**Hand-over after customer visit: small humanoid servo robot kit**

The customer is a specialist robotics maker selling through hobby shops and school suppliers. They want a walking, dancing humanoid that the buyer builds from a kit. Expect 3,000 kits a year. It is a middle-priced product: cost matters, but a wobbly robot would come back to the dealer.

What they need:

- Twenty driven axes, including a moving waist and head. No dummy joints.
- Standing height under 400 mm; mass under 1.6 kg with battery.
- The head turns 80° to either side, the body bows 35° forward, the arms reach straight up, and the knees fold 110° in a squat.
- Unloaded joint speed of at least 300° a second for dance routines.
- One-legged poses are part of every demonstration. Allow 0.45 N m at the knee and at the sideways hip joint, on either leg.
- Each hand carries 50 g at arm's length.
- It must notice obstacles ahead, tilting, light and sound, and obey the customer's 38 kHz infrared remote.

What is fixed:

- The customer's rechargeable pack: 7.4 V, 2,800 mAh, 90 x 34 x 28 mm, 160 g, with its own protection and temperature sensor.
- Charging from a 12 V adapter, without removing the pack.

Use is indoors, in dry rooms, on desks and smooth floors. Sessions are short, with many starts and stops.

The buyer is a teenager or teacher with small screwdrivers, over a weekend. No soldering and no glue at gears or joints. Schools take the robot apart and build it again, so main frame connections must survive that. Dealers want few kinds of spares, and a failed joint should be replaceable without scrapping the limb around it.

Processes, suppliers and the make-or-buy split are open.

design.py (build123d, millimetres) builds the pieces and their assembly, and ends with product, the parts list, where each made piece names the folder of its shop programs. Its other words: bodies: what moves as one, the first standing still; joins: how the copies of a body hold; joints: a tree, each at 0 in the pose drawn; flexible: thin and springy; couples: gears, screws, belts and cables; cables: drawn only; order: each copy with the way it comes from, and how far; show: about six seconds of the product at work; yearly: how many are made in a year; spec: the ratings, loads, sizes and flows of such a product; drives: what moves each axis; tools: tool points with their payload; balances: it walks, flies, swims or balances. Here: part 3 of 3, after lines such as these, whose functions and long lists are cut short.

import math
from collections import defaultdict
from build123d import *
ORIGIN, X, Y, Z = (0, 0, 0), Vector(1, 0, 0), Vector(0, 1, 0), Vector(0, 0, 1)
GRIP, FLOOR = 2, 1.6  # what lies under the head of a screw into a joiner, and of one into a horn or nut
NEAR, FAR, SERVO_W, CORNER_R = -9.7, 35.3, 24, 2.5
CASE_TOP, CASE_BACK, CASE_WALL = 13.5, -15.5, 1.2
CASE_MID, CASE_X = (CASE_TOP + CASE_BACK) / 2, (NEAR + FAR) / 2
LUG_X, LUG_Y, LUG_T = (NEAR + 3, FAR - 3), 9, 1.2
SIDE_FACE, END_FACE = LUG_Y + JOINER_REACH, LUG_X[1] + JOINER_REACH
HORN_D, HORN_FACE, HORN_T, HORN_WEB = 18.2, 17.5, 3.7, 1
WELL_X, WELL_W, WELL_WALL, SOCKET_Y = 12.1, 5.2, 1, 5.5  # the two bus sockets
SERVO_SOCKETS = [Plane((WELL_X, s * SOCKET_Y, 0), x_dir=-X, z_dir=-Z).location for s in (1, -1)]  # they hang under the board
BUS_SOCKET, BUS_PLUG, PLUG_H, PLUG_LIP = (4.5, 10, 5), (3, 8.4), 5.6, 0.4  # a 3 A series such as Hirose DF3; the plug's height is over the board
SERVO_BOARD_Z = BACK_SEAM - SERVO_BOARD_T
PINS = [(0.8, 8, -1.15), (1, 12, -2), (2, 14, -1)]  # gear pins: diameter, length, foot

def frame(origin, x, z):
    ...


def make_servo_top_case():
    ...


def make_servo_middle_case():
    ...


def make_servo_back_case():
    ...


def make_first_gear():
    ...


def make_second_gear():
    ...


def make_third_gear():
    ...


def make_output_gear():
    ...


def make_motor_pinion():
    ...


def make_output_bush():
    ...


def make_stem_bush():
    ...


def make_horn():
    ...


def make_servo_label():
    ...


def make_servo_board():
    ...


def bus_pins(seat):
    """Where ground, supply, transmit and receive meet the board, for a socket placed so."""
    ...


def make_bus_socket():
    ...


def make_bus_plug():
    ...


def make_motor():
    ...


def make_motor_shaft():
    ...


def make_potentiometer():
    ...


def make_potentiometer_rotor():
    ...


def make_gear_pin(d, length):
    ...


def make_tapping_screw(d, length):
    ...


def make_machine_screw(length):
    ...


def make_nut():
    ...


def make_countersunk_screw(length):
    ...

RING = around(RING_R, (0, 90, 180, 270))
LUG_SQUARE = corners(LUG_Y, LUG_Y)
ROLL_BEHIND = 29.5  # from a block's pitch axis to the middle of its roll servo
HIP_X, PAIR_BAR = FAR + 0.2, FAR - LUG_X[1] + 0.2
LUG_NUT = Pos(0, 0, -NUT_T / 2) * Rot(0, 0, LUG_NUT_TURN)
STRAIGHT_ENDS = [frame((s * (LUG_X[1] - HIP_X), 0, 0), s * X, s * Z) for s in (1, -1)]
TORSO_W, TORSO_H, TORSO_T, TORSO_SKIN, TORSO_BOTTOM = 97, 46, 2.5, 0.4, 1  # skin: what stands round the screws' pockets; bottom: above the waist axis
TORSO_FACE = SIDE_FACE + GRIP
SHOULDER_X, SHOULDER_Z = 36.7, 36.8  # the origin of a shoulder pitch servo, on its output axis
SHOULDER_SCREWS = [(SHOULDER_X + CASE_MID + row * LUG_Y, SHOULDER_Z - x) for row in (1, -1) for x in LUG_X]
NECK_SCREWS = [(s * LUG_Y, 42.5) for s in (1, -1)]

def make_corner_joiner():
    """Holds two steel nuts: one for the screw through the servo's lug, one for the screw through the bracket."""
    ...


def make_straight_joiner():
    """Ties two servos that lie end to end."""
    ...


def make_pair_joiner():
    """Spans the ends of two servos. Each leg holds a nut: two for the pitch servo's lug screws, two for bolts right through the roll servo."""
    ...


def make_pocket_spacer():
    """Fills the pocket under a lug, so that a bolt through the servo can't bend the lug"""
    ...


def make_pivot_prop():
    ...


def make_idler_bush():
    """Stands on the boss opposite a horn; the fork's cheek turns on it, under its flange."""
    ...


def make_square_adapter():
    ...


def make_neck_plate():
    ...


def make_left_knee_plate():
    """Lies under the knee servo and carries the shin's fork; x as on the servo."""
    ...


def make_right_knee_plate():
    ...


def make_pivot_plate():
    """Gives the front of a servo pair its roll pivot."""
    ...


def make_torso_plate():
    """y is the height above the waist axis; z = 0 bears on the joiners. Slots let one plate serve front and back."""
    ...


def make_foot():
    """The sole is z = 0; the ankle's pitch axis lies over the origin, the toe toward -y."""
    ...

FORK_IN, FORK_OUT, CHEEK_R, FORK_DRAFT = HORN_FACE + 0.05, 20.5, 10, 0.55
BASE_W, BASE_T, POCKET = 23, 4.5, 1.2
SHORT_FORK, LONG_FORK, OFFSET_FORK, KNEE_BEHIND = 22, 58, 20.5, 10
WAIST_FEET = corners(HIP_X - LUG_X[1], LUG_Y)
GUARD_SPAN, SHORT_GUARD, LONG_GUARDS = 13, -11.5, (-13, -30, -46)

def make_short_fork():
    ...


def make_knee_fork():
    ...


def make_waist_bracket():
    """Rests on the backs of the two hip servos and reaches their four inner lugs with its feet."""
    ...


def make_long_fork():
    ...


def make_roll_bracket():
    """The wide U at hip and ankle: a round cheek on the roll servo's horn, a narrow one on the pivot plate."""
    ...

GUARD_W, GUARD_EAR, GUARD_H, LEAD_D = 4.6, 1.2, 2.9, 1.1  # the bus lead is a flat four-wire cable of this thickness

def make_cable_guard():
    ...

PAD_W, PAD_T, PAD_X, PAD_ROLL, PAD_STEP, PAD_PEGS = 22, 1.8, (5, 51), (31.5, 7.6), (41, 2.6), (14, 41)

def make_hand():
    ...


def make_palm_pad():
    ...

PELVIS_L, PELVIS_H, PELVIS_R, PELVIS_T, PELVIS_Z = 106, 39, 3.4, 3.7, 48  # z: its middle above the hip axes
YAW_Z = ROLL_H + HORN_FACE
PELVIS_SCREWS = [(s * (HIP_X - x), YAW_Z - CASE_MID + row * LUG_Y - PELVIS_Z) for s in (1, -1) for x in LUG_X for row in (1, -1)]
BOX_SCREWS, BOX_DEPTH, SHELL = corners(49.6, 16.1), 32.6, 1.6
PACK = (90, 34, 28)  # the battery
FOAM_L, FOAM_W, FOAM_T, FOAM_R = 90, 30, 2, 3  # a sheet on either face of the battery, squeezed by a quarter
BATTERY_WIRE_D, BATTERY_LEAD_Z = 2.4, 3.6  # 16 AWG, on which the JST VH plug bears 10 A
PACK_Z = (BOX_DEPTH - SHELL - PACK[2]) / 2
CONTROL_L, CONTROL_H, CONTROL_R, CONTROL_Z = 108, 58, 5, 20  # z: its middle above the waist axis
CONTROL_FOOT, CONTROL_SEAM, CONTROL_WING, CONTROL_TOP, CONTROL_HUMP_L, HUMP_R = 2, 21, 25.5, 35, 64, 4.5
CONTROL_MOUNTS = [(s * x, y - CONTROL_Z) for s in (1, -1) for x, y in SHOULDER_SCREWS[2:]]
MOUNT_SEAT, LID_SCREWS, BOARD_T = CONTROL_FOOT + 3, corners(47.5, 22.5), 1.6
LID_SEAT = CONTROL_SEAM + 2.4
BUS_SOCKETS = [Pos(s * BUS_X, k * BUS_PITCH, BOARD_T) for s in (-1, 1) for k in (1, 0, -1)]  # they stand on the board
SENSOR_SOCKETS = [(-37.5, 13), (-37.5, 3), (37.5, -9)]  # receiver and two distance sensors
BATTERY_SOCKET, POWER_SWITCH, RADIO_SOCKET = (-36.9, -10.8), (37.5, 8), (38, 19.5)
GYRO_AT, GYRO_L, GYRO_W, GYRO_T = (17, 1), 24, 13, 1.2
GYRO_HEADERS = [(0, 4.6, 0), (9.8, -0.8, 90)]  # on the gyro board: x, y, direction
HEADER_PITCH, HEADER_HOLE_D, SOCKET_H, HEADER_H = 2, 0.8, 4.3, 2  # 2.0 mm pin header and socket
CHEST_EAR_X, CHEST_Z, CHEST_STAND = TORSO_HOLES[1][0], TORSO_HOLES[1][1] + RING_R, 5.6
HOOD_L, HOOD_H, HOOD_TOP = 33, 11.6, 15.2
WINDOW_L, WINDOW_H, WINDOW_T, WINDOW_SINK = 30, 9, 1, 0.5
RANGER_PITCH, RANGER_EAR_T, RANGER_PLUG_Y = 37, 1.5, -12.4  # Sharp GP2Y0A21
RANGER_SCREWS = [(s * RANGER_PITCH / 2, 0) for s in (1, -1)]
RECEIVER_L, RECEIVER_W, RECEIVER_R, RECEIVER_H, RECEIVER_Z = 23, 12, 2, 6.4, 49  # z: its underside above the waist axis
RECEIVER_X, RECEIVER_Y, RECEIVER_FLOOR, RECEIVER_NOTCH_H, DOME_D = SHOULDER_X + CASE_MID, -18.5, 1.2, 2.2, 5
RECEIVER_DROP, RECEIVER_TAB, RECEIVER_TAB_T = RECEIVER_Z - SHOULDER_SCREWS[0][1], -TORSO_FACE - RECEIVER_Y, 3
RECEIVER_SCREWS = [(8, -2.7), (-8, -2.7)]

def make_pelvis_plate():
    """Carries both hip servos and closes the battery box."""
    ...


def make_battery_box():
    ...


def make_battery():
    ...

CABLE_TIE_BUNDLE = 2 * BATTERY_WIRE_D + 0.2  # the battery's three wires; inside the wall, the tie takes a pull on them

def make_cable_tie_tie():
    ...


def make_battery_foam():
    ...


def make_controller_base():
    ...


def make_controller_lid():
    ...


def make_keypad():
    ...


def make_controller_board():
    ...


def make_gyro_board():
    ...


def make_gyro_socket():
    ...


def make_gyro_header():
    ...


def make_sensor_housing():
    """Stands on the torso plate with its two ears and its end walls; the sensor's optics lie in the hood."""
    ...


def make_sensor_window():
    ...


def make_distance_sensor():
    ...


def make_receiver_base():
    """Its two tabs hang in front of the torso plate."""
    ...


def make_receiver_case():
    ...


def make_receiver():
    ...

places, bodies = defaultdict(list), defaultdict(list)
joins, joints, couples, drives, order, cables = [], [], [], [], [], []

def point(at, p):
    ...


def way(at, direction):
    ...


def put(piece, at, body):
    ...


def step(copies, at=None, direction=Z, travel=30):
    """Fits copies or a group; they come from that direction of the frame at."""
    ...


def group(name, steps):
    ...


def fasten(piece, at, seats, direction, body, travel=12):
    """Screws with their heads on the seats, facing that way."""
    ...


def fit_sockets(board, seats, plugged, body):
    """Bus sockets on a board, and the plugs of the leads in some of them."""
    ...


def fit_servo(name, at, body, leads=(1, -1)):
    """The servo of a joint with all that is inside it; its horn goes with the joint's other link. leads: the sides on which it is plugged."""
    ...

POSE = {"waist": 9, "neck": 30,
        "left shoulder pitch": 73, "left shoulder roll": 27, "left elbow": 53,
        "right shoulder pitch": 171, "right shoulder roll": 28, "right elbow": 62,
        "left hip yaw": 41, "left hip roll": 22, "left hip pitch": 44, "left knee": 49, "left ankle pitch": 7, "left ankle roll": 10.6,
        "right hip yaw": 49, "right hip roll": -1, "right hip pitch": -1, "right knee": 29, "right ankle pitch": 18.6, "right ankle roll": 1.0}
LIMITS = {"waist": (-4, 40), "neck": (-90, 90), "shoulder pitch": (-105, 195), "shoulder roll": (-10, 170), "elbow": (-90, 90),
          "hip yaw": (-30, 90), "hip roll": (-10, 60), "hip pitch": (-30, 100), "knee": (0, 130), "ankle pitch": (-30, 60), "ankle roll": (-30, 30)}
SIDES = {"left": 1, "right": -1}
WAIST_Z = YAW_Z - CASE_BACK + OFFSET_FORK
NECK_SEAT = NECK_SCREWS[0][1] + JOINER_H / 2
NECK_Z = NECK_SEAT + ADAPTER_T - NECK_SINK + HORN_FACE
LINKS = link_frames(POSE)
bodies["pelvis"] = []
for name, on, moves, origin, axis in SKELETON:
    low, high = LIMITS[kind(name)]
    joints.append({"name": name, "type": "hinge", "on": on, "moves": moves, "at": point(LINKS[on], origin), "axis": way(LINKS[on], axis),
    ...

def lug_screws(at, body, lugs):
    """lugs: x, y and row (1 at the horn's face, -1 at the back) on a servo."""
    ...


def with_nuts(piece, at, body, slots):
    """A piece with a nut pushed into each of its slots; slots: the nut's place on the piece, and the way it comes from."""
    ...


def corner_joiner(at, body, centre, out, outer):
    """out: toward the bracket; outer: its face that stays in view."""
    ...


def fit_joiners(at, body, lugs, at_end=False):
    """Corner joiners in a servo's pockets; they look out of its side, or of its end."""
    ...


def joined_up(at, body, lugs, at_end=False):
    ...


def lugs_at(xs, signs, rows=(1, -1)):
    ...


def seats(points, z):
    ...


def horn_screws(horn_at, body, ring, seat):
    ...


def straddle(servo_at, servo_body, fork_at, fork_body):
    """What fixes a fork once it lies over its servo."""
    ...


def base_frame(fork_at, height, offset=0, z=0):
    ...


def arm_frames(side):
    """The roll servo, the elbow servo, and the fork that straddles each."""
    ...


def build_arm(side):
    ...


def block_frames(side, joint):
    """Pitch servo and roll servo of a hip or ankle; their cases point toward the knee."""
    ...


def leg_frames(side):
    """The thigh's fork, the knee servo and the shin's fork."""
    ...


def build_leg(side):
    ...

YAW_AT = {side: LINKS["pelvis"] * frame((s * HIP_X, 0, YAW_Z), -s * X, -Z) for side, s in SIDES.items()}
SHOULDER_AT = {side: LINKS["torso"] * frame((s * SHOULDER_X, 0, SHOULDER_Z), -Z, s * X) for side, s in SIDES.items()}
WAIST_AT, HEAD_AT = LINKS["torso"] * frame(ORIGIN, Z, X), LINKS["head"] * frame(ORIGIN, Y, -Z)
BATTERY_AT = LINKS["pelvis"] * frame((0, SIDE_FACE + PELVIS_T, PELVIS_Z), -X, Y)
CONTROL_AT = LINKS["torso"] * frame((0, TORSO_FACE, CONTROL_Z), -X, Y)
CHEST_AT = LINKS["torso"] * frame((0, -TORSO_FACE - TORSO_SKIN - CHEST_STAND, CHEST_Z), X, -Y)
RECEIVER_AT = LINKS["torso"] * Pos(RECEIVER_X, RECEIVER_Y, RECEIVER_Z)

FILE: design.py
def build_pelvis():
    pelvis, plate_at, servos = LINKS["pelvis"], BATTERY_AT * Pos(0, 0, -PELVIS_T), []
    for side, s in SIDES.items():
        at, rear = YAW_AT[side], lugs_at(LUG_X, [s])
        servos.append(group(f"{side} hip case", [step(fit_servo(f"{side} hip yaw", at, "pelvis")), *fit_joiners(at, "pelvis", rear), *lug_screws(at, "pelvis", rear[:3])]))
    ties = [with_nuts("Straight joiner", pelvis * frame((0, -LUG_Y, YAW_Z - CASE_MID + row * LUG_Y), -X, Z), "pelvis",
                      [(end * LUG_NUT, -Y) for end in STRAIGHT_ENDS]) for row in (1, -1)]
    box, outer, pack, inner = [put(piece, BATTERY_AT * Pos(0, 0, z), "pelvis") for piece, z in (
        ("Battery box", 0), ("Battery foam", BOX_DEPTH - SHELL - FOAM_T), ("Battery", PACK_Z), ("Battery foam", 0))]
    joins.extend([[outer, box, "glue"], [inner, pack, "glue"]])
    tie = put("Cable tie", BATTERY_AT * frame((SHELL + 2.6 - PELVIS_L / 2, 0, BATTERY_LEAD_Z), Y, -Z), "pelvis")
    battery = group("battery", [step(box), *[step(layer, BATTERY_AT, -Z, 35) for layer in (outer, pack, inner, tie)]])
    bracket_at = pelvis * frame((0, -KNEE_BEHIND, WAIST_Z), Z, -X)
    return [step(put("Pelvis plate", plate_at, "pelvis")), *[step(servo, pelvis, -Y, 10) for servo in servos],
            fasten("Joiner screw", plate_at, seats(PELVIS_SCREWS, GRIP), Z, "pelvis"), *[step(unit, pelvis, -Y, 8) for unit in ties],
            *[screws for side, s in SIDES.items() for screws in lug_screws(YAW_AT[side], "pelvis", lugs_at(LUG_X[1:], [-s], [1]))],
            step(put("Waist bracket", bracket_at, "pelvis"), pelvis, Z, 10),
            fasten("Mount screw", base_frame(bracket_at, OFFSET_FORK, KNEE_BEHIND), seats(WAIST_FEET, GRIP), Z, "pelvis"),
            step(battery, BATTERY_AT, Z, 10), fasten("Long screw", plate_at, seats(BOX_SCREWS, 0), -Z, "pelvis")]


def build_controller():
    at, body = CONTROL_AT, "torso"
    base, lid, keypad = [put(piece, at, body) for piece in ("Controller base", "Controller lid", "Keypad")]
    board_at = at * Pos(0, 0, CONTROL_SEAM - BOARD_T)
    board = put("Controller board", board_at, body)
    gyro = put("Gyro board", at * Pos(*GYRO_AT, CONTROL_SEAM + SOCKET_H + HEADER_H), body)
    rows = [at * Pos(GYRO_AT[0] + x, GYRO_AT[1] + y, CONTROL_SEAM) * Rot(0, 0, turn) for x, y, turn in GYRO_HEADERS]
    sockets, headers = [put("Gyro socket", row, body) for row in rows], [put("Gyro header", row * Pos(0, 0, SOCKET_H), body) for row in rows]
    bus, plugs = fit_sockets(board, [board_at * seat for seat in BUS_SOCKETS], range(len(BUS_SOCKETS)), body)
    joins.append([keypad, lid, "press"])
    for socket, header in zip(sockets, headers):
        joins.extend([[socket, board, "solder"], [header, gyro, "solder"], [header, socket, "press"]])
    module = group("gyro module", [step(gyro), step(headers, at, -Z, 6)])
    electronics = group("controller electronics", [step(board), step(sockets + bus, at, Z, 6), step(module, at, Z, 8)])
    cover = group("controller cover", [step(lid), step(keypad, at, -Z, 18)])
    return [step(base, at, Z, 10), fasten("Mount screw", at, seats(CONTROL_MOUNTS, MOUNT_SEAT), Z, body), step(electronics, at, Z, 10),
            step(cover, at, Z, 20), fasten("Long screw", at, seats(LID_SCREWS, LID_SEAT), Z, body), step(plugs, at, Z, 8)]


def build_torso():
    torso, body = LINKS["torso"], "torso"
    front_at, back_at = torso * frame((0, -SIDE_FACE, 0), X, -Y), torso * frame((0, SIDE_FACE, 0), -X, Y)
    waist_horn = LINKS["pelvis"] * frame((0, -KNEE_BEHIND, WAIST_Z), Z, X)
    waist = group("waist", [step(fit_servo("waist", WAIST_AT, body)), *joined_up(WAIST_AT, body, lugs_at(LUG_X[1:], (1, -1)))])
    shoulders = []
    for side, s in SIDES.items():
        lugs = lugs_at(LUG_X, (1, -1), [1]) + lugs_at(LUG_X, [s], [-1]) + (lugs_at(LUG_X[:1], [-s], [-1]) if side == "left" else [])
        shoulders.append(group(f"{side} shoulder case", [
            step(fit_servo(f"{side} shoulder pitch", SHOULDER_AT[side], body)), *joined_up(SHOULDER_AT[side], body, lugs)]))

    neck_at, neck_horn = torso * Pos(0, 0, NECK_SEAT), torso * frame((0, 0, NECK_Z), Y, -Z)
    posts = [corner_joiner(torso, body, (x, y, NECK_SCREWS[0][1]), Y * math.copysign(1, y), X * math.copysign(1, x)) for x, y in LUG_SQUARE]
    head = group("head", [
        step(put("Neck plate", neck_at, body)), *[step(unit, torso, -Z, 8) for unit in posts], fasten("Bolt", neck_at, seats(LUG_SQUARE, GRIP), Z, body),
        step(fit_servo("neck", HEAD_AT, "head"), torso, Z, 10), *horn_screws(neck_horn, body, RING, HORN_FACE + FLOOR)])

    housing, sensor = put("Sensor housing", CHEST_AT, body), put("Distance sensor", CHEST_AT, body)
    window = put("Sensor window", CHEST_AT * Pos(0, 0, HOOD_TOP - WINDOW_SINK), body)
    joins.append([window, housing, "glue"])
    ears = [(s * CHEST_EAR_X, 0) for s in (1, -1)]
    chest = group("chest", [step(housing), step(window, CHEST_AT, Z, 5), step(sensor, CHEST_AT, -Z, 20),
                            fasten("Centre screw", CHEST_AT, seats(RANGER_SCREWS, 0), -Z, body), step(put("Torso plate", front_at, body), CHEST_AT, -Z, 8),
                            fasten("Long screw", CHEST_AT, seats(ears, -CHEST_STAND - TORSO_SKIN - TORSO_T), -Z, body)])

    floor_at = RECEIVER_AT * Pos(0, 0, RECEIVER_FLOOR)
    case, base = put("Receiver case", floor_at, body), put("Receiver base", RECEIVER_AT, body)
    receiver = group("receiver", [step(case), step(put("Receiver", floor_at, body), torso, -Z, 10), step(base, torso, -Z, 8),
                                  fasten("Guard screw", RECEIVER_AT, seats(RECEIVER_SCREWS, 0), -Z, body, 8)])
    outer = [(s * x, y) for s in (1, -1) for x, y in SHOULDER_SCREWS[:2]]
    waist_row = [(CASE_MID + row * LUG_Y, LUG_X[1]) for row in (1, -1)]
    return [step(waist, torso, Z, 35), *straddle(WAIST_AT, body, waist_horn, "pelvis"),
            step(put("Torso plate", back_at, body), back_at, Z, 20), step(head, torso, -Y, 35),
            *[{"put": [unit], "path": [way(torso, -Y), way(torso, 30 * s * X)]} for unit, s in zip(shoulders, SIDES.values())],
            fasten("Joiner screw", back_at, seats(outer + NECK_SCREWS + [(-x, y) for x, y in waist_row], GRIP), Z, body),
            step(chest, front_at, Z, 20), fasten("Joiner screw", front_at, seats(outer[1:] + NECK_SCREWS + waist_row, GRIP), Z, body),
            step(receiver, front_at, Z, 25), fasten("Receiver screw", front_at, seats(SHOULDER_SCREWS[::2], GRIP + RECEIVER_TAB_T), Z, body), *build_controller()]


main_line = build_pelvis() + build_torso()
for side in SIDES:
    main_line += build_arm(side) + build_leg(side)
order += main_line

# ---- Leads: each is a list of stations, a body with a point and the lead's direction there
BEND_R, THERMISTOR_WIRE_D = 3 * LEAD_D, 0.9
PLUG_X, PLUG = bus_pins(SERVO_SOCKETS[0])[0][0], SERVO_BOARD_Z - PLUG_H  # where a lead leaves a servo
ON_BACK, ON_CHEEK, OFF_CHEEK = PLUG - BEND_R, -FORK_OUT - 1, -FORK_OUT - 7  # levels: along a servo's back, under a guard, in a loop over a fork
OVER_SHOULDER, OVER_CONTROLLER = SHOULDER_Z - NEAR + 2.2, CONTROL_Z + CONTROL_H / 2 + 1
BACK_PLUG, BATTERY_PLUG_H, BATTERY_PITCH = TORSO_FACE + CONTROL_SEAM + PLUG_H, 10.5, 3.96  # the battery's plug is a JST VH
BEHIND = BACK_PLUG + 4  # leads lie this far behind the torso's middle


def stations(body, at, rows, flip):
    def turned(values):
        return Vector(*[v * f for v, f in zip(values, flip)])
    return [[body, point(at, turned(p)), way(at, turned(d).normalized())] for p, d in rows]


def free(body, at, *rows, flip=(1, 1, 1)):
    """Places that a hanging lead passes: x, y, z and a direction in a frame; flip mirrors them for the other side."""
    return stations(body, at, [(row[:3], row[3:]) for row in rows], flip)


def laid(body, at, *points, r=BEND_R, flip=(1, 1, 1)):
    """Straight from point to point, with a bend at each corner."""
    points = [Vector(p) for p in points]
    ways = [(b - a).normalized() for a, b in zip(points, points[1:])]
    rows = [(points[0], ways[0])]
    for corner, into, out in zip(points[1:], ways, ways[1:]):
        short = r * math.tan(math.radians(into.get_angle(out)) / 2)
        rows += [(corner - into * short, into), (corner + out * short, out)]
    rows.append((points[-1], ways[-1]))
    return stations(body, at, rows[:1] + [row for last, row in zip(rows, rows[1:]) if (row[0] - last[0]).length > 0.2], flip)


def backward(rows):
    return [[body, at, [-v for v in direction]] for body, at, direction in rows[::-1]]


def lead(*runs, d=LEAD_D, finish="black rubber"):
    cables.append({"d": d, "finish": finish, "through": [station for rows in runs for station in rows]})


def on_torso(*points, s=1, r=BEND_R):
    return laid("torso", LINKS["torso"], *points, r=r, flip=(s, 1, 1))


def bus_plug(side, row):
    """How far from the middle and how high a lead leaves the controller; row 0 is the top one."""
    pins = bus_pins(BUS_SOCKETS[row + (0 if side == "left" else 3)])
    return abs(pins[0][0]), CONTROL_Z + (pins[0][1] + pins[-1][1]) / 2


def from_socket(body, at, sign, toward):
    """Straight out of a servo's socket, then along the servo, toward its far end or its axis."""
    return free(body, at, (PLUG_X, SOCKET_Y, PLUG, 0, 0, -1), (PLUG_X, SOCKET_Y, PLUG - 9, 0, 0, -1),
                (PLUG_X + 5 * toward, SOCKET_Y - 1, PLUG - 14, toward, -0.3, 0), flip=(1, sign, 1))


def under_guards(body, fork_at, guards_at):
    """Along a fork's idler cheek toward its axis."""
    return laid(body, fork_at, (min(guards_at) - 2.5, 0, ON_CHEEK), (max(guards_at) + 2.5, 0, ON_CHEEK))


def from_shoulder(s, y, *onward):
    """Out of a shoulder servo's socket, up the gap beside the waist servo, and outward over the shoulder."""
    x, z = SHOULDER_X + ON_BACK, SHOULDER_Z - PLUG_X
    return on_torso((SHOULDER_X + PLUG, y, z), (x, y, z), (x, y, OVER_SHOULDER), *onward, s=s)


def wire_arm(side):
    s, shoulder, upper, fore = SIDES[side], *[f"{side} {link}" for link in ("shoulder", "upper arm", "forearm")]
    roll_at, elbow_at, shoulder_fork, elbow_fork = arm_frames(side)
    # This lead winds round the horn, between servo and fork, and passes the fork's side close to the axis, so that the controller's end never
    # meets it; what the arm hasn't wound up stands as a loop over the shoulder
    gap, wound, angle, beside = HORN_FACE - 1.8, 13, POSE[f"{side} shoulder pitch"], BASE_W / 2 + 2
    top = OVER_SHOULDER + BEND_R + 1 + (LIMITS["shoulder pitch"][1] - angle) / 10
    coil = [(-wound * math.cos(a), wound * math.sin(a), gap, math.sin(a), math.cos(a), 0) for a in map(math.radians, range(70, angle - 30, 45))]
    lead(from_shoulder(s, -SOCKET_Y, (SHOULDER_X + gap - 4, -SOCKET_Y, OVER_SHOULDER), (SHOULDER_X + gap - 4, -SOCKET_Y, top)),
         free("torso", LINKS["torso"], (SHOULDER_X + gap - 1.5, 0, top + 5, 0.4, 1, 0), flip=(s, 1, 1)), free("torso", SHOULDER_AT[side], *coil, flip=(1, s, 1)),
         laid(shoulder, shoulder_fork, (gap - HORN_FACE - SHORT_FORK, beside, 1), (gap - HORN_FACE - SHORT_FORK, beside, -2.5), (3.5 - SHORT_FORK, beside, -6.5),
              (3.5 - SHORT_FORK, beside, ON_CHEEK), (3.5 - SHORT_FORK, 0, ON_CHEEK), (SHORT_GUARD + 2.5, 0, ON_CHEEK), flip=(1, s, 1)),
         backward(from_socket(upper, roll_at, -s, -1)))
    lead(from_socket(upper, roll_at, s, 1), under_guards(upper, elbow_fork, [SHORT_GUARD]), backward(from_socket(fore, elbow_at, -s, -1)))


def wire_block(side, joint):
    """The short lead between a block's two servos; its slack lies in the gap between them."""
    body, x, y, turn = f"{side} {joint} block", CASE_MID - ON_BACK, ROLL_BEHIND + ON_BACK, PLUG_X + 2 * BEND_R + 2
    lead(laid(body, LINKS[body], (SOCKET_Y, ROLL_BEHIND + PLUG, PLUG_X), (SOCKET_Y, y, PLUG_X), (SOCKET_Y, y, turn), (-2, y, turn), (-2, y, PLUG_X - 1.6),
              (x, y, PLUG_X - 1.6), (x, SOCKET_Y, PLUG_X), (CASE_MID - PLUG, SOCKET_Y, PLUG_X), flip=(SIDES[side], 1, 1 if joint == "ankle" else -1)))


def wire_hip(side):
    """The upper chain of a leg: yaw, roll and pitch."""
    s, pelvis, hip, block = SIDES[side], LINKS["pelvis"], f"{side} hip", f"{side} hip block"
    (out, z), x, top, behind = bus_plug(side, 1), HIP_X - PLUG_X, YAW_Z - PLUG, (SERVO_W / 2 + SIDE_FACE) / 2
    lead(on_torso((out, BACK_PLUG, z), (out, BEHIND, z), (57, BEHIND, z), (57, BEHIND, 6), s=s), free("torso", LINKS["torso"], (58, 32, -8, 0, -1, -0.5), flip=(s, 1, 1)),
         backward(laid("pelvis", pelvis, (x, -SOCKET_Y, top), (x, -SOCKET_Y, top + 5), (50, -SOCKET_Y, top + 5), (56, 2, top + 5), flip=(s, 1, 1))))
    under, inner, y = YAW_Z - CASE_TOP - 2, CASE_MID + ON_BACK + 2, ROLL_BEHIND + ON_BACK
    lead(laid("pelvis", pelvis, (x, SOCKET_Y, top), (x, SOCKET_Y, top + BEND_R), (x, behind, top + BEND_R), (x, behind, under), (9, behind, under), (9, 2, under), flip=(s, 1, 1)),
         free(hip, LINKS[hip], (-19, -5, 24, -0.5, -0.4, -0.6), (-29, -4, 8, -0.1, 0.3, -1), flip=(s, 1, 1)),
         backward(laid(block, LINKS[block], (-SOCKET_Y, ROLL_BEHIND + PLUG, -PLUG_X), (-SOCKET_Y, y, -PLUG_X), (inner, y, -PLUG_X), (inner, y + 2, -6), flip=(s, 1, 1))))
    wire_block(side, "hip")


def wire_knee(side):
    """The lower chain of a leg: knee, ankle pitch and ankle roll. Its first lead hangs outside the hip."""
    s, thigh, shin, block = SIDES[side], *[f"{side} {link}" for link in ("thigh", "shin", "ankle block")]
    (thigh_fork, knee_at, shin_fork), (out, z) = leg_frames(side), bus_plug(side, 2)
    lead(on_torso((out, BACK_PLUG, z), (out, BEHIND + 2, z), (59, BEHIND + 2, z), (59, BEHIND + 2, -4), s=s),
         free("pelvis", LINKS["pelvis"], (64, 50, 30, -0.1, -0.2, -1), flip=(s, 1, 1)), free(f"{side} hip", LINKS[f"{side} hip"], (32, 6, 10, 0, -1, -0.2), flip=(s, 1, 1)),
         free(thigh, thigh_fork, (-1, 0, OFF_CHEEK, -0.6, 0, 1)), backward(under_guards(thigh, thigh_fork, LONG_GUARDS)),
         free(thigh, thigh_fork, (-LONG_FORK - 2, 8, OFF_CHEEK, -0.6, 1, -0.3), (-LONG_FORK - 15, 19, OFF_CHEEK - 4, -1, -0.1, 0), flip=(1, s, 1)),
         backward(from_socket(shin, knee_at, s, -1)[:2]))
    lead(laid(shin, knee_at, (PLUG_X, SOCKET_Y, PLUG), (PLUG_X, SOCKET_Y, ON_CHEEK - 1), (PLUG_X, SOCKET_Y + 6, ON_CHEEK - 1), flip=(1, -s, 1)),
         under_guards(shin, shin_fork, LONG_GUARDS), free(shin, shin_fork, (0, 10, ON_CHEEK - 1, 0, 1, 0), (-8, 24, -19, -0.85, 0.1, 0.5), flip=(1, s, 1)),
         backward(laid(block, block_frames(side, "ankle")[0], (PLUG_X, SOCKET_Y, PLUG), (PLUG_X, SOCKET_Y, ON_BACK), (PLUG_X, SERVO_W / 2, ON_BACK), flip=(1, -s, 1))))
    wire_block(side, "ankle")

def wire_body():
    """The neck heads the left arm's chain and the waist the right arm's."""
    torso, (left, top), (right, _) = LINKS["torso"], bus_plug("left", 0), bus_plug("right", 0)
    nape = [laid("head", HEAD_AT, (PLUG_X, y, PLUG), (PLUG_X, y, ON_BACK), (FAR + 2.5, y, ON_BACK), (FAR + 2.5, y, z), (FAR + 7, y, z))
            for y, z in ((SOCKET_Y, 7), (-SOCKET_Y, 3))]
    lead(on_torso((left, BACK_PLUG, top), (left, BEHIND, top), (left, BEHIND, 40)), free("torso", torso, (28, 66, 50, -1, 0.6, 0.2), (0, 66, 56, -0.7, -0.7, 0)), backward(nape[0]))
    lead(nape[1], free("torso", torso, (-4, 60, 61, 0.7, 0.7, 0), (26, 58, 58, 1, -0.6, -0.2)), backward(
        from_shoulder(1, SOCKET_Y, (44, SOCKET_Y, OVER_SHOULDER), (44, 16, OVER_CONTROLLER), (44, 30, OVER_CONTROLLER))))
    gap, low, high = -ON_BACK, PLUG_X, SHOULDER_Z - PLUG_X
    lead(on_torso((right, BACK_PLUG, top), (right, BEHIND, top), (right, BEHIND, OVER_CONTROLLER), (right, 16, OVER_CONTROLLER), (right, SOCKET_Y, OVER_SHOULDER),
                  (gap, SOCKET_Y, OVER_SHOULDER), (gap, SOCKET_Y, low), (-PLUG, SOCKET_Y, low), s=-1))
    lead(on_torso((-PLUG, -SOCKET_Y, low), (gap, -SOCKET_Y, low), (gap, -SOCKET_Y, 44), (SHOULDER_X + ON_BACK, SOCKET_Y, 44),
                  (SHOULDER_X + ON_BACK, SOCKET_Y, high), (SHOULDER_X + PLUG, SOCKET_Y, high), s=-1))

    (x, receiver), (_, ranger), eye = [(-x, CONTROL_Z + y) for x, y in SENSOR_SOCKETS[:2]] + [RECEIVER_Z + 2.4]
    lead(on_torso((x, BACK_PLUG, receiver), (x, BEHIND, receiver), (x, BEHIND, OVER_CONTROLLER), (x, 12, OVER_CONTROLLER), (RECEIVER_X, 0, OVER_CONTROLLER),
                  (RECEIVER_X, -6, OVER_CONTROLLER), (RECEIVER_X, -10, eye), (RECEIVER_X, RECEIVER_Y + 4.2, eye)))
    lead(free("torso", CHEST_AT, (0, RANGER_PLUG_Y, 3.5, 0, -1, 0)), free("torso", torso, (12, -25, -6, 1, 0.1, -0.2), (32, -14, -2, 0.6, 0.8, 0.1), (50, 6, -1, 0.75, 0.65, 0)),
         backward(on_torso((x, BACK_PLUG, ranger), (x, BEHIND + 2, ranger), (x + 8, BEHIND + 2, ranger + 2.7), (55, BEHIND + 2, ranger + 2.7), (55, 26, 10))), finish="grey rubber")
    # The battery's lead is 120 mm long outside the box, in a loop that the waist takes up as it bows
    for k, d, sink, colour in ((1, BATTERY_WIRE_D, 0, "red rubber"), (0, THERMISTOR_WIRE_D, 1.4, "white rubber"), (-1, BATTERY_WIRE_D, 0, "black rubber")):
        x, y, z = BATTERY_SOCKET[0], BATTERY_SOCKET[1] + k * BATTERY_PITCH, BATTERY_LEAD_Z - sink
        across, bend = k * (CABLE_TIE_BUNDLE - BATTERY_WIRE_D) / 2, 3 * BATTERY_WIRE_D + sink
        out = -PELVIS_L / 2 - 0.5 - bend
        lead(laid("pelvis", BATTERY_AT, (-PACK[0] / 2, across, z), (out, across, z), (out, across, 28), r=bend),
             free("pelvis", BATTERY_AT, (-48 - 3 * k, 14 + 3 * k, 54 - 3 * k, 0.5, 1, 0.2)),
             free("torso", CONTROL_AT, (x, y - 8, 48 + 4 * k, 0, 1, -0.3), (x, y, CONTROL_SEAM + BATTERY_PLUG_H, 0, 0, -1)), d=d, finish=colour)


wire_body()
for side in SIDES:
    wire_arm(side)
    wire_hip(side)
    wire_knee(side)

LEFT_UP = {"left hip pitch": 24, "left knee": 42, "left ankle pitch": 18}
RIGHT_UP = {"right hip pitch": 36, "right knee": 60, "right ankle pitch": 24}
GUARD = {"left shoulder pitch": 35, "left shoulder roll": 20, "left elbow": -30}
DANCE = [({**LEFT_UP, **GUARD, "right elbow": -70, "right shoulder roll": 20, "neck": -55}, 0.9),
         ({**GUARD, "left hip pitch": 36, "left knee": -25, "left ankle pitch": -20, "left hip yaw": -25, "left hip roll": -8, "left ankle roll": -12,
           "right elbow": 10, "neck": -100, "waist": -8}, 0.8),
         ({**LEFT_UP, **GUARD, "right elbow": -70, "right shoulder roll": 20, "neck": -55}, 0.7),
         ({}, 0.7),
         ({**RIGHT_UP, "right shoulder pitch": -85, "left shoulder pitch": 90, "neck": 30, "waist": 12}, 1),
         ({**RIGHT_UP, "right hip yaw": 15, "right hip roll": 20, "right ankle roll": 18, "right shoulder pitch": -85, "right shoulder roll": 55, "right elbow": -55,
           "left shoulder pitch": 90, "left shoulder roll": 30, "left elbow": -45, "neck": -30}, 0.9),
         ({**RIGHT_UP, "right shoulder pitch": -40, "left shoulder pitch": 45}, 0.6),
         ({}, 0.6)]


def copies(piece, part):
    return [at * part for at in places[piece]]


if __name__ == "__main__":
    assembly = Compound(children=[
        *copies("Servo top case", make_servo_top_case()),  # Servo top case
        *copies("Servo middle case", make_servo_middle_case()),  # Servo middle case
        *copies("Servo back case", make_servo_back_case()),  # Servo back case
        *copies("Motor pinion", make_motor_pinion()),  # Motor pinion
        *copies("First gear", make_first_gear()),  # First gear
        *copies("Second gear", make_second_gear()),  # Second gear
        *copies("Third gear", make_third_gear()),  # Third gear
        *copies("Output gear", make_output_gear()),  # Output gear
        *copies("Output bush", make_output_bush()),  # Output bush
        *copies("Stem bush", make_stem_bush()),  # Stem bush
        *copies("Horn", make_horn()),  # Horn
        *copies("Servo board", make_servo_board()),  # Servo board
        *copies("Servo label", make_servo_label()),  # Servo label
        *copies("Idler bush", make_idler_bush()),  # Idler bush
        *copies("Corner joiner", make_corner_joiner()),  # Corner joiner
        *copies("Straight joiner", make_straight_joiner()),  # Straight joiner
        *copies("Pair joiner", make_pair_joiner()),  # Pair joiner
        *copies("Pocket spacer", make_pocket_spacer()),  # Pocket spacer
        *copies("Pivot prop", make_pivot_prop()),  # Pivot prop
        *copies("Cable guard", make_cable_guard()),  # Cable guard
        *copies("Torso plate", make_torso_plate()),  # Torso plate
        *copies("Pelvis plate", make_pelvis_plate()),  # Pelvis plate
        *copies("Square adapter", make_square_adapter()),  # Square adapter
        *copies("Neck plate", make_neck_plate()),  # Neck plate
        *copies("Pivot plate", make_pivot_plate()),  # Pivot plate
        *copies("Left knee plate", make_left_knee_plate()),  # Left knee plate
        *copies("Right knee plate", make_right_knee_plate()),  # Right knee plate
        *copies("Short fork", make_short_fork()),  # Short fork
        *copies("Knee fork", make_knee_fork()),  # Knee fork
        *copies("Long fork", make_long_fork()),  # Long fork
        *copies("Waist bracket", make_waist_bracket()),  # Waist bracket
        *copies("Roll bracket", make_roll_bracket()),  # Roll bracket
        *copies("Foot", make_foot()),  # Foot
        *copies("Hand", make_hand()),  # Hand
        *copies("Palm pad", make_palm_pad()),  # Palm pad
        *copies("Battery box", make_battery_box()),  # Battery box
        *copies("Battery foam", make_battery_foam()),  # Battery foam
        *copies("Controller base", make_controller_base()),  # Controller base
        *copies("Controller lid", make_controller_lid()),  # Controller lid
        *copies("Keypad", make_keypad()),  # Keypad
        *copies("Controller board", make_controller_board()),  # Controller board
        *copies("Gyro board", make_gyro_board()),  # Gyro board
        *copies("Sensor housing", make_sensor_housing()),  # Sensor housing
        *copies("Sensor window", make_sensor_window()),  # Sensor window
        *copies("Receiver base", make_receiver_base()),  # Receiver base
        *copies("Receiver case", make_receiver_case()),  # Receiver case
        *copies("Motor", make_motor()),  # Motor
        *copies("Motor shaft", make_motor_shaft()),  # Motor shaft
        *copies("Potentiometer", make_potentiometer()),  # Potentiometer
        *copies("Potentiometer rotor", make_potentiometer_rotor()),  # Potentiometer rotor
        *copies("Battery", make_battery()),  # Battery
        *copies("Distance sensor", make_distance_sensor()),  # Distance sensor
        *copies("Receiver", make_receiver()),  # Receiver
        *copies("Bus socket", make_bus_socket()),  # Bus socket
        *copies("Bus plug", make_bus_plug()),  # Bus plug
        *copies("Cable tie", make_cable_tie_tie()),  # Cable tie
        *copies("Gyro socket", make_gyro_socket()),  # Gyro socket
        *copies("Gyro header", make_gyro_header()),  # Gyro header
        *copies("First gear pin", make_gear_pin(*PINS[0][:2])),  # First gear pin
        *copies("Second gear pin", make_gear_pin(*PINS[1][:2])),  # Second gear pin
        *copies("Third gear pin", make_gear_pin(*PINS[2][:2])),  # Third gear pin
        *copies("Case screw", make_tapping_screw(1.6, 22)),  # Case screw
        *copies("Centre screw", make_tapping_screw(2.6, 8)),  # Centre screw
        *copies("Idler screw", make_tapping_screw(2.6, 6.5)),  # Idler screw
        *copies("Guard screw", make_tapping_screw(1.4, 4)),  # Guard screw
        *copies("Horn screw", make_tapping_screw(2, 5)),  # Horn screw
        *copies("Long screw", make_tapping_screw(2, 8)),  # Long screw
        *copies("Prop screw", make_machine_screw(4)),  # Prop screw
        *copies("Joiner screw", make_machine_screw(5)),  # Joiner screw
        *copies("Bolt", make_machine_screw(6)),  # Bolt
        *copies("Receiver screw", make_machine_screw(8)),  # Receiver screw
        *copies("Mount screw", make_machine_screw(10)),  # Mount screw
        *copies("Through bolt", make_machine_screw(25)),  # Through bolt
        *copies("Sole bolt", make_countersunk_screw(6)),  # Sole bolt
        *copies("Nut", make_nut()),  # Nut
    ])

GREEN, BLACK, WHITE, BOARD = "#7cc428 plastic", "#18181a plastic", "white plastic", "green plastic"
MOTOR = "brushed DC motor 16 x 13, 7.4 V 16000 rpm, stall 1.6 A, knurled shaft"
POTENTIOMETER = "endless position potentiometer SV01, 10k, 333 degrees, 4 mm D hole"
product = {
    "name": "Humanoid robot kit, 20 axes",
    "yearly": 3000,
    "pieces": {
        "Servo top case": {"folder": "servo_top_case", "material": "PA6-GF30", "finish": BLACK},
        "Servo middle case": {"folder": "servo_middle_case", "material": "PA6-GF30", "finish": BLACK},
        "Servo back case": {"folder": "servo_back_case", "material": "PA6-GF30", "finish": BLACK},
        "Motor pinion": {"folder": "motor_pinion", "material": "brass C360", "finish": "brass"},
        "First gear": {"folder": "first_gear", "material": "PA6-GF30", "finish": WHITE},
        "Second gear": {"folder": "second_gear", "material": "PPS-GF40", "finish": BLACK},
        "Third gear": {"folder": "third_gear", "material": "PA6-GF30", "finish": BLACK},
        "Output gear": {"folder": "output_gear", "material": "PPS-GF40", "finish": BLACK},
        "Output bush": {"folder": "output_bush", "material": "brass C360", "finish": "brass"},
        "Stem bush": {"folder": "stem_bush", "material": "brass C360", "finish": "brass"},
        "Horn": {"folder": "horn", "material": "PA6-GF30", "finish": WHITE},
        "Servo board": {"folder": "servo_board", "material": "FR4", "finish": BOARD},
        "Servo label": {"folder": "servo_label", "material": "PET", "finish": WHITE},
        "Idler bush": {"folder": "idler_bush", "material": "acetal (POM)", "finish": WHITE},
        "Corner joiner": {"folder": "corner_joiner", "material": "PA6-GF30", "finish": BLACK},
        "Straight joiner": {"folder": "straight_joiner", "material": "PA6-GF30", "finish": BLACK},
        "Pair joiner": {"folder": "pair_joiner", "material": "PA6-GF30", "finish": BLACK},
        "Pocket spacer": {"folder": "pocket_spacer", "material": "PA6-GF30", "finish": BLACK},
        "Pivot prop": {"folder": "pivot_prop", "material": "PA6-GF30", "finish": BLACK},
        "Cable guard": {"folder": "cable_guard", "material": "PA6", "finish": BLACK},
        "Torso plate": {"folder": "torso_plate", "material": "PA6-GF30", "finish": GREEN},
        "Pelvis plate": {"folder": "pelvis_plate", "material": "PA6-GF30 V0", "finish": GREEN},
        "Square adapter": {"folder": "square_adapter", "material": "PA6-GF30", "finish": GREEN},
        "Neck plate": {"folder": "neck_plate", "material": "PA6-GF30", "finish": GREEN},
        "Pivot plate": {"folder": "pivot_plate", "material": "PA6-GF30", "finish": GREEN},
        "Left knee plate": {"folder": "left_knee_plate", "material": "PA6-GF30", "finish": GREEN},
        "Right knee plate": {"folder": "right_knee_plate", "material": "PA6-GF30", "finish": GREEN},
        "Short fork": {"folder": "short_fork", "material": "PA6-GF30", "finish": GREEN},
        "Knee fork": {"folder": "knee_fork", "material": "PA6-GF30", "finish": GREEN},
        "Long fork": {"folder": "long_fork", "material": "PA6-GF30", "finish": GREEN},
        "Waist bracket": {"folder": "waist_bracket", "material": "PA6-GF30", "finish": GREEN},
        "Roll bracket": {"folder": "roll_bracket", "material": "PA6-GF30", "finish": GREEN},
        "Foot": {"folder": "foot", "material": "PC-ABS", "finish": GREEN},
        "Hand": {"folder": "hand", "material": "PC-ABS", "finish": GREEN},
        "Palm pad": {"folder": "palm_pad", "material": "TPU", "finish": "grey plastic"},
        "Battery box": {"folder": "battery_box", "material": "PC-ABS V0", "finish": GREEN},
        "Battery foam": {"folder": "battery_foam", "material": "foam", "finish": "black rubber"},
        "Controller base": {"folder": "controller_base", "material": "PC-ABS", "finish": GREEN},
        "Controller lid": {"folder": "controller_lid", "material": "PC-ABS", "finish": GREEN},
        "Keypad": {"folder": "keypad", "material": "silicone", "finish": "dark grey plastic"},
        "Controller board": {"folder": "controller_board", "material": "FR4", "finish": BOARD},
        "Gyro board": {"folder": "gyro_board", "material": "FR4", "finish": BOARD},
        "Sensor housing": {"folder": "sensor_housing", "material": "ABS", "finish": BLACK},
        "Sensor window": {"folder": "sensor_window", "material": "acrylic", "finish": "#26222c plastic"},
        "Receiver base": {"folder": "receiver_base", "material": "PA6-GF30", "finish": BLACK},
        "Receiver case": {"folder": "receiver_case", "material": "PC-ABS", "finish": GREEN},
        "Motor": {"bought": MOTOR, "material": "steel", "finish": "zinc steel", "grams": 14},
        "Motor shaft": {"bought": MOTOR, "material": "steel", "finish": "steel", "grams": 0.1},
        "Potentiometer": {"bought": POTENTIOMETER, "material": "PBT", "finish": BLACK, "grams": 0.4},
        "Potentiometer rotor": {"bought": POTENTIOMETER, "material": "PBT", "finish": BLACK, "grams": 0.1},
        "Battery": {"bought": "lithium polymer battery pack 7.4 V 2800 mAh with protection and balancing board and 10k thermistor", "material": "lithium polymer", "finish": "blue plastic", "grams": 160},
        "Distance sensor": {"bought": "infrared distance sensor GP2Y0A21, 5 V 30 mA", "material": "ABS", "finish": BLACK, "grams": 3.5},
        "Receiver": {"bought": "infrared receiver module 38 kHz, 5 V 1 mA", "material": "epoxy", "finish": BLACK, "grams": 1},
        "Bus socket": {"bought": "wire-to-board socket, 4 poles, 2.0 mm pitch, 3 A", "material": "brass", "finish": BLACK, "grams": 0.3},
        "Bus plug": {"bought": "crimp plug, 4 poles, 2.0 mm pitch, 3 A, on 24 AWG leads", "material": "brass", "finish": BLACK, "grams": 0.3},
        "Cable tie": {"bought": "cable tie 2.5 x 100, nylon, 80 N", "material": "pa66", "finish": "natural white nylon", "grams": 0.3, "flexible": True},
        "Gyro socket": {"bought": "pin socket 1 x 4, 2.0 mm pitch", "material": "brass", "finish": BLACK, "grams": 0.2},
        "Gyro header": {"bought": "pin header 1 x 4, 2.0 mm pitch", "material": "brass", "finish": BLACK, "grams": 0.1},
        "First gear pin": {"bought": "hardened dowel pin 0.8 x 8, steel, ISO 8734", "material": "hardened steel, 60 HRC", "finish": "steel", "grams": 0.03},
        "Second gear pin": {"bought": "hardened dowel pin 1 x 12, steel, ISO 8734", "material": "hardened steel, 60 HRC", "finish": "steel", "grams": 0.07},
        "Third gear pin": {"bought": "hardened dowel pin 2 x 14, steel, ISO 8734", "material": "hardened steel, 60 HRC", "finish": "steel", "grams": 0.35},
        "Case screw": {"bought": "TAPPING 1.6x22"},
        "Centre screw": {"bought": "TAPPING 2.6x8"},
        "Idler screw": {"bought": "TAPPING 2.6x6.5"},
        "Guard screw": {"bought": "TAPPING 1.4x4"},
        "Horn screw": {"bought": "TAPPING 2x5"},
        "Long screw": {"bought": "TAPPING 2x8"},
        "Prop screw": {"bought": "ISO7045 M2x4"},
        "Joiner screw": {"bought": "ISO7045 M2x5"},
        "Bolt": {"bought": "ISO7045 M2x6"},
        "Receiver screw": {"bought": "ISO7045 M2x8"},
        "Mount screw": {"bought": "ISO7045 M2x10"},
        "Through bolt": {"bought": "cross-recessed pan head screw M2 x 25, steel 4.8", "material": "steel", "finish": "zinc steel", "grams": 0.6,
                         "threads": [{"male": True, "d": 2, "pitch": 0.4, "from": [0, 0, 0], "to": [0, 0, -25]}]},
        "Sole bolt": {"bought": "ISO10642 M2x6"},
        "Nut": {"bought": "ISO4032 M2"},
    },
    "bodies": bodies,
    "joins": joins,
    "joints": joints,
    "couples": couples,
    "drives": drives,
    "tools": [{"on": f"Hand-{k + 1}", "at": point(at, (PAD_ROLL[0], 0, 0)), "payload_kg": 0.05} for k, at in enumerate(places["Hand"])],
    "balances": True,
    # Rails. Servo bus: 7.4 V from the pack over the red and black 16 AWG lead, a 10 A fuse and the MOSFET that the power switch turns on;
    #   9 A with all servos at their rated 0.45 A. Each of the six chains has a resettable fuse that holds 2 A, ahead of its 3 A plugs:
    #   an arm's chain takes 1.8 A, and a leg's 1.7 A when the robot stands on that leg. Every servo reads its current at a shunt and its
    #   motor's temperature at a thermistor, and drops its torque on overload; a jammed chain trips its fuse.
    #   Logic: 5 V, 0.15 A, from the controller's regulator. Gyro: 3.3 V, 5 mA, from its own.
    #   Charging: a 12 V adapter, not drawn, feeds the controller's charger, 1.2 A up to 8.4 V; the white wire brings it the pack's thermistor.
    # Motors. Each is driven by the 1.8 A bridge on its own servo board (1.6 A at stall), whose processor reads the potentiometer on a 5 V rail of its own.
    #   Four-wire bus leads, all wired pin to pin, chain the servos from the controller's six sockets: neck and left arm; waist and right arm;
    #   hip yaw, hip roll and hip pitch of each leg; knee, ankle pitch and ankle roll of each leg.
    # Sensors. The distance sensor (analogue input) and the infrared receiver (interrupt input) have a three-wire lead each; the gyro plugs
    #   into the controller (I2C, through level shifters), and the light sensor and the amplified microphone sit on its board.
    #   There are no brakes; the power switch cuts all drives.
    "cables": cables,
    # The M2 screws have a nylon patch that locks them in their nuts; the tapping screws form their own threads and lock in the plastic
    "order": order,
    "show": [{"move": {**dict.fromkeys(POSE, 0), **move}, "seconds": seconds} for move, seconds in DANCE],
    "spec": {"grams": 1450, "volts": 7.4, "loads": [{"joint": "left knee", "newton_metres": 0.45}, {"joint": "left hip roll", "newton_metres": 0.45}]},
}
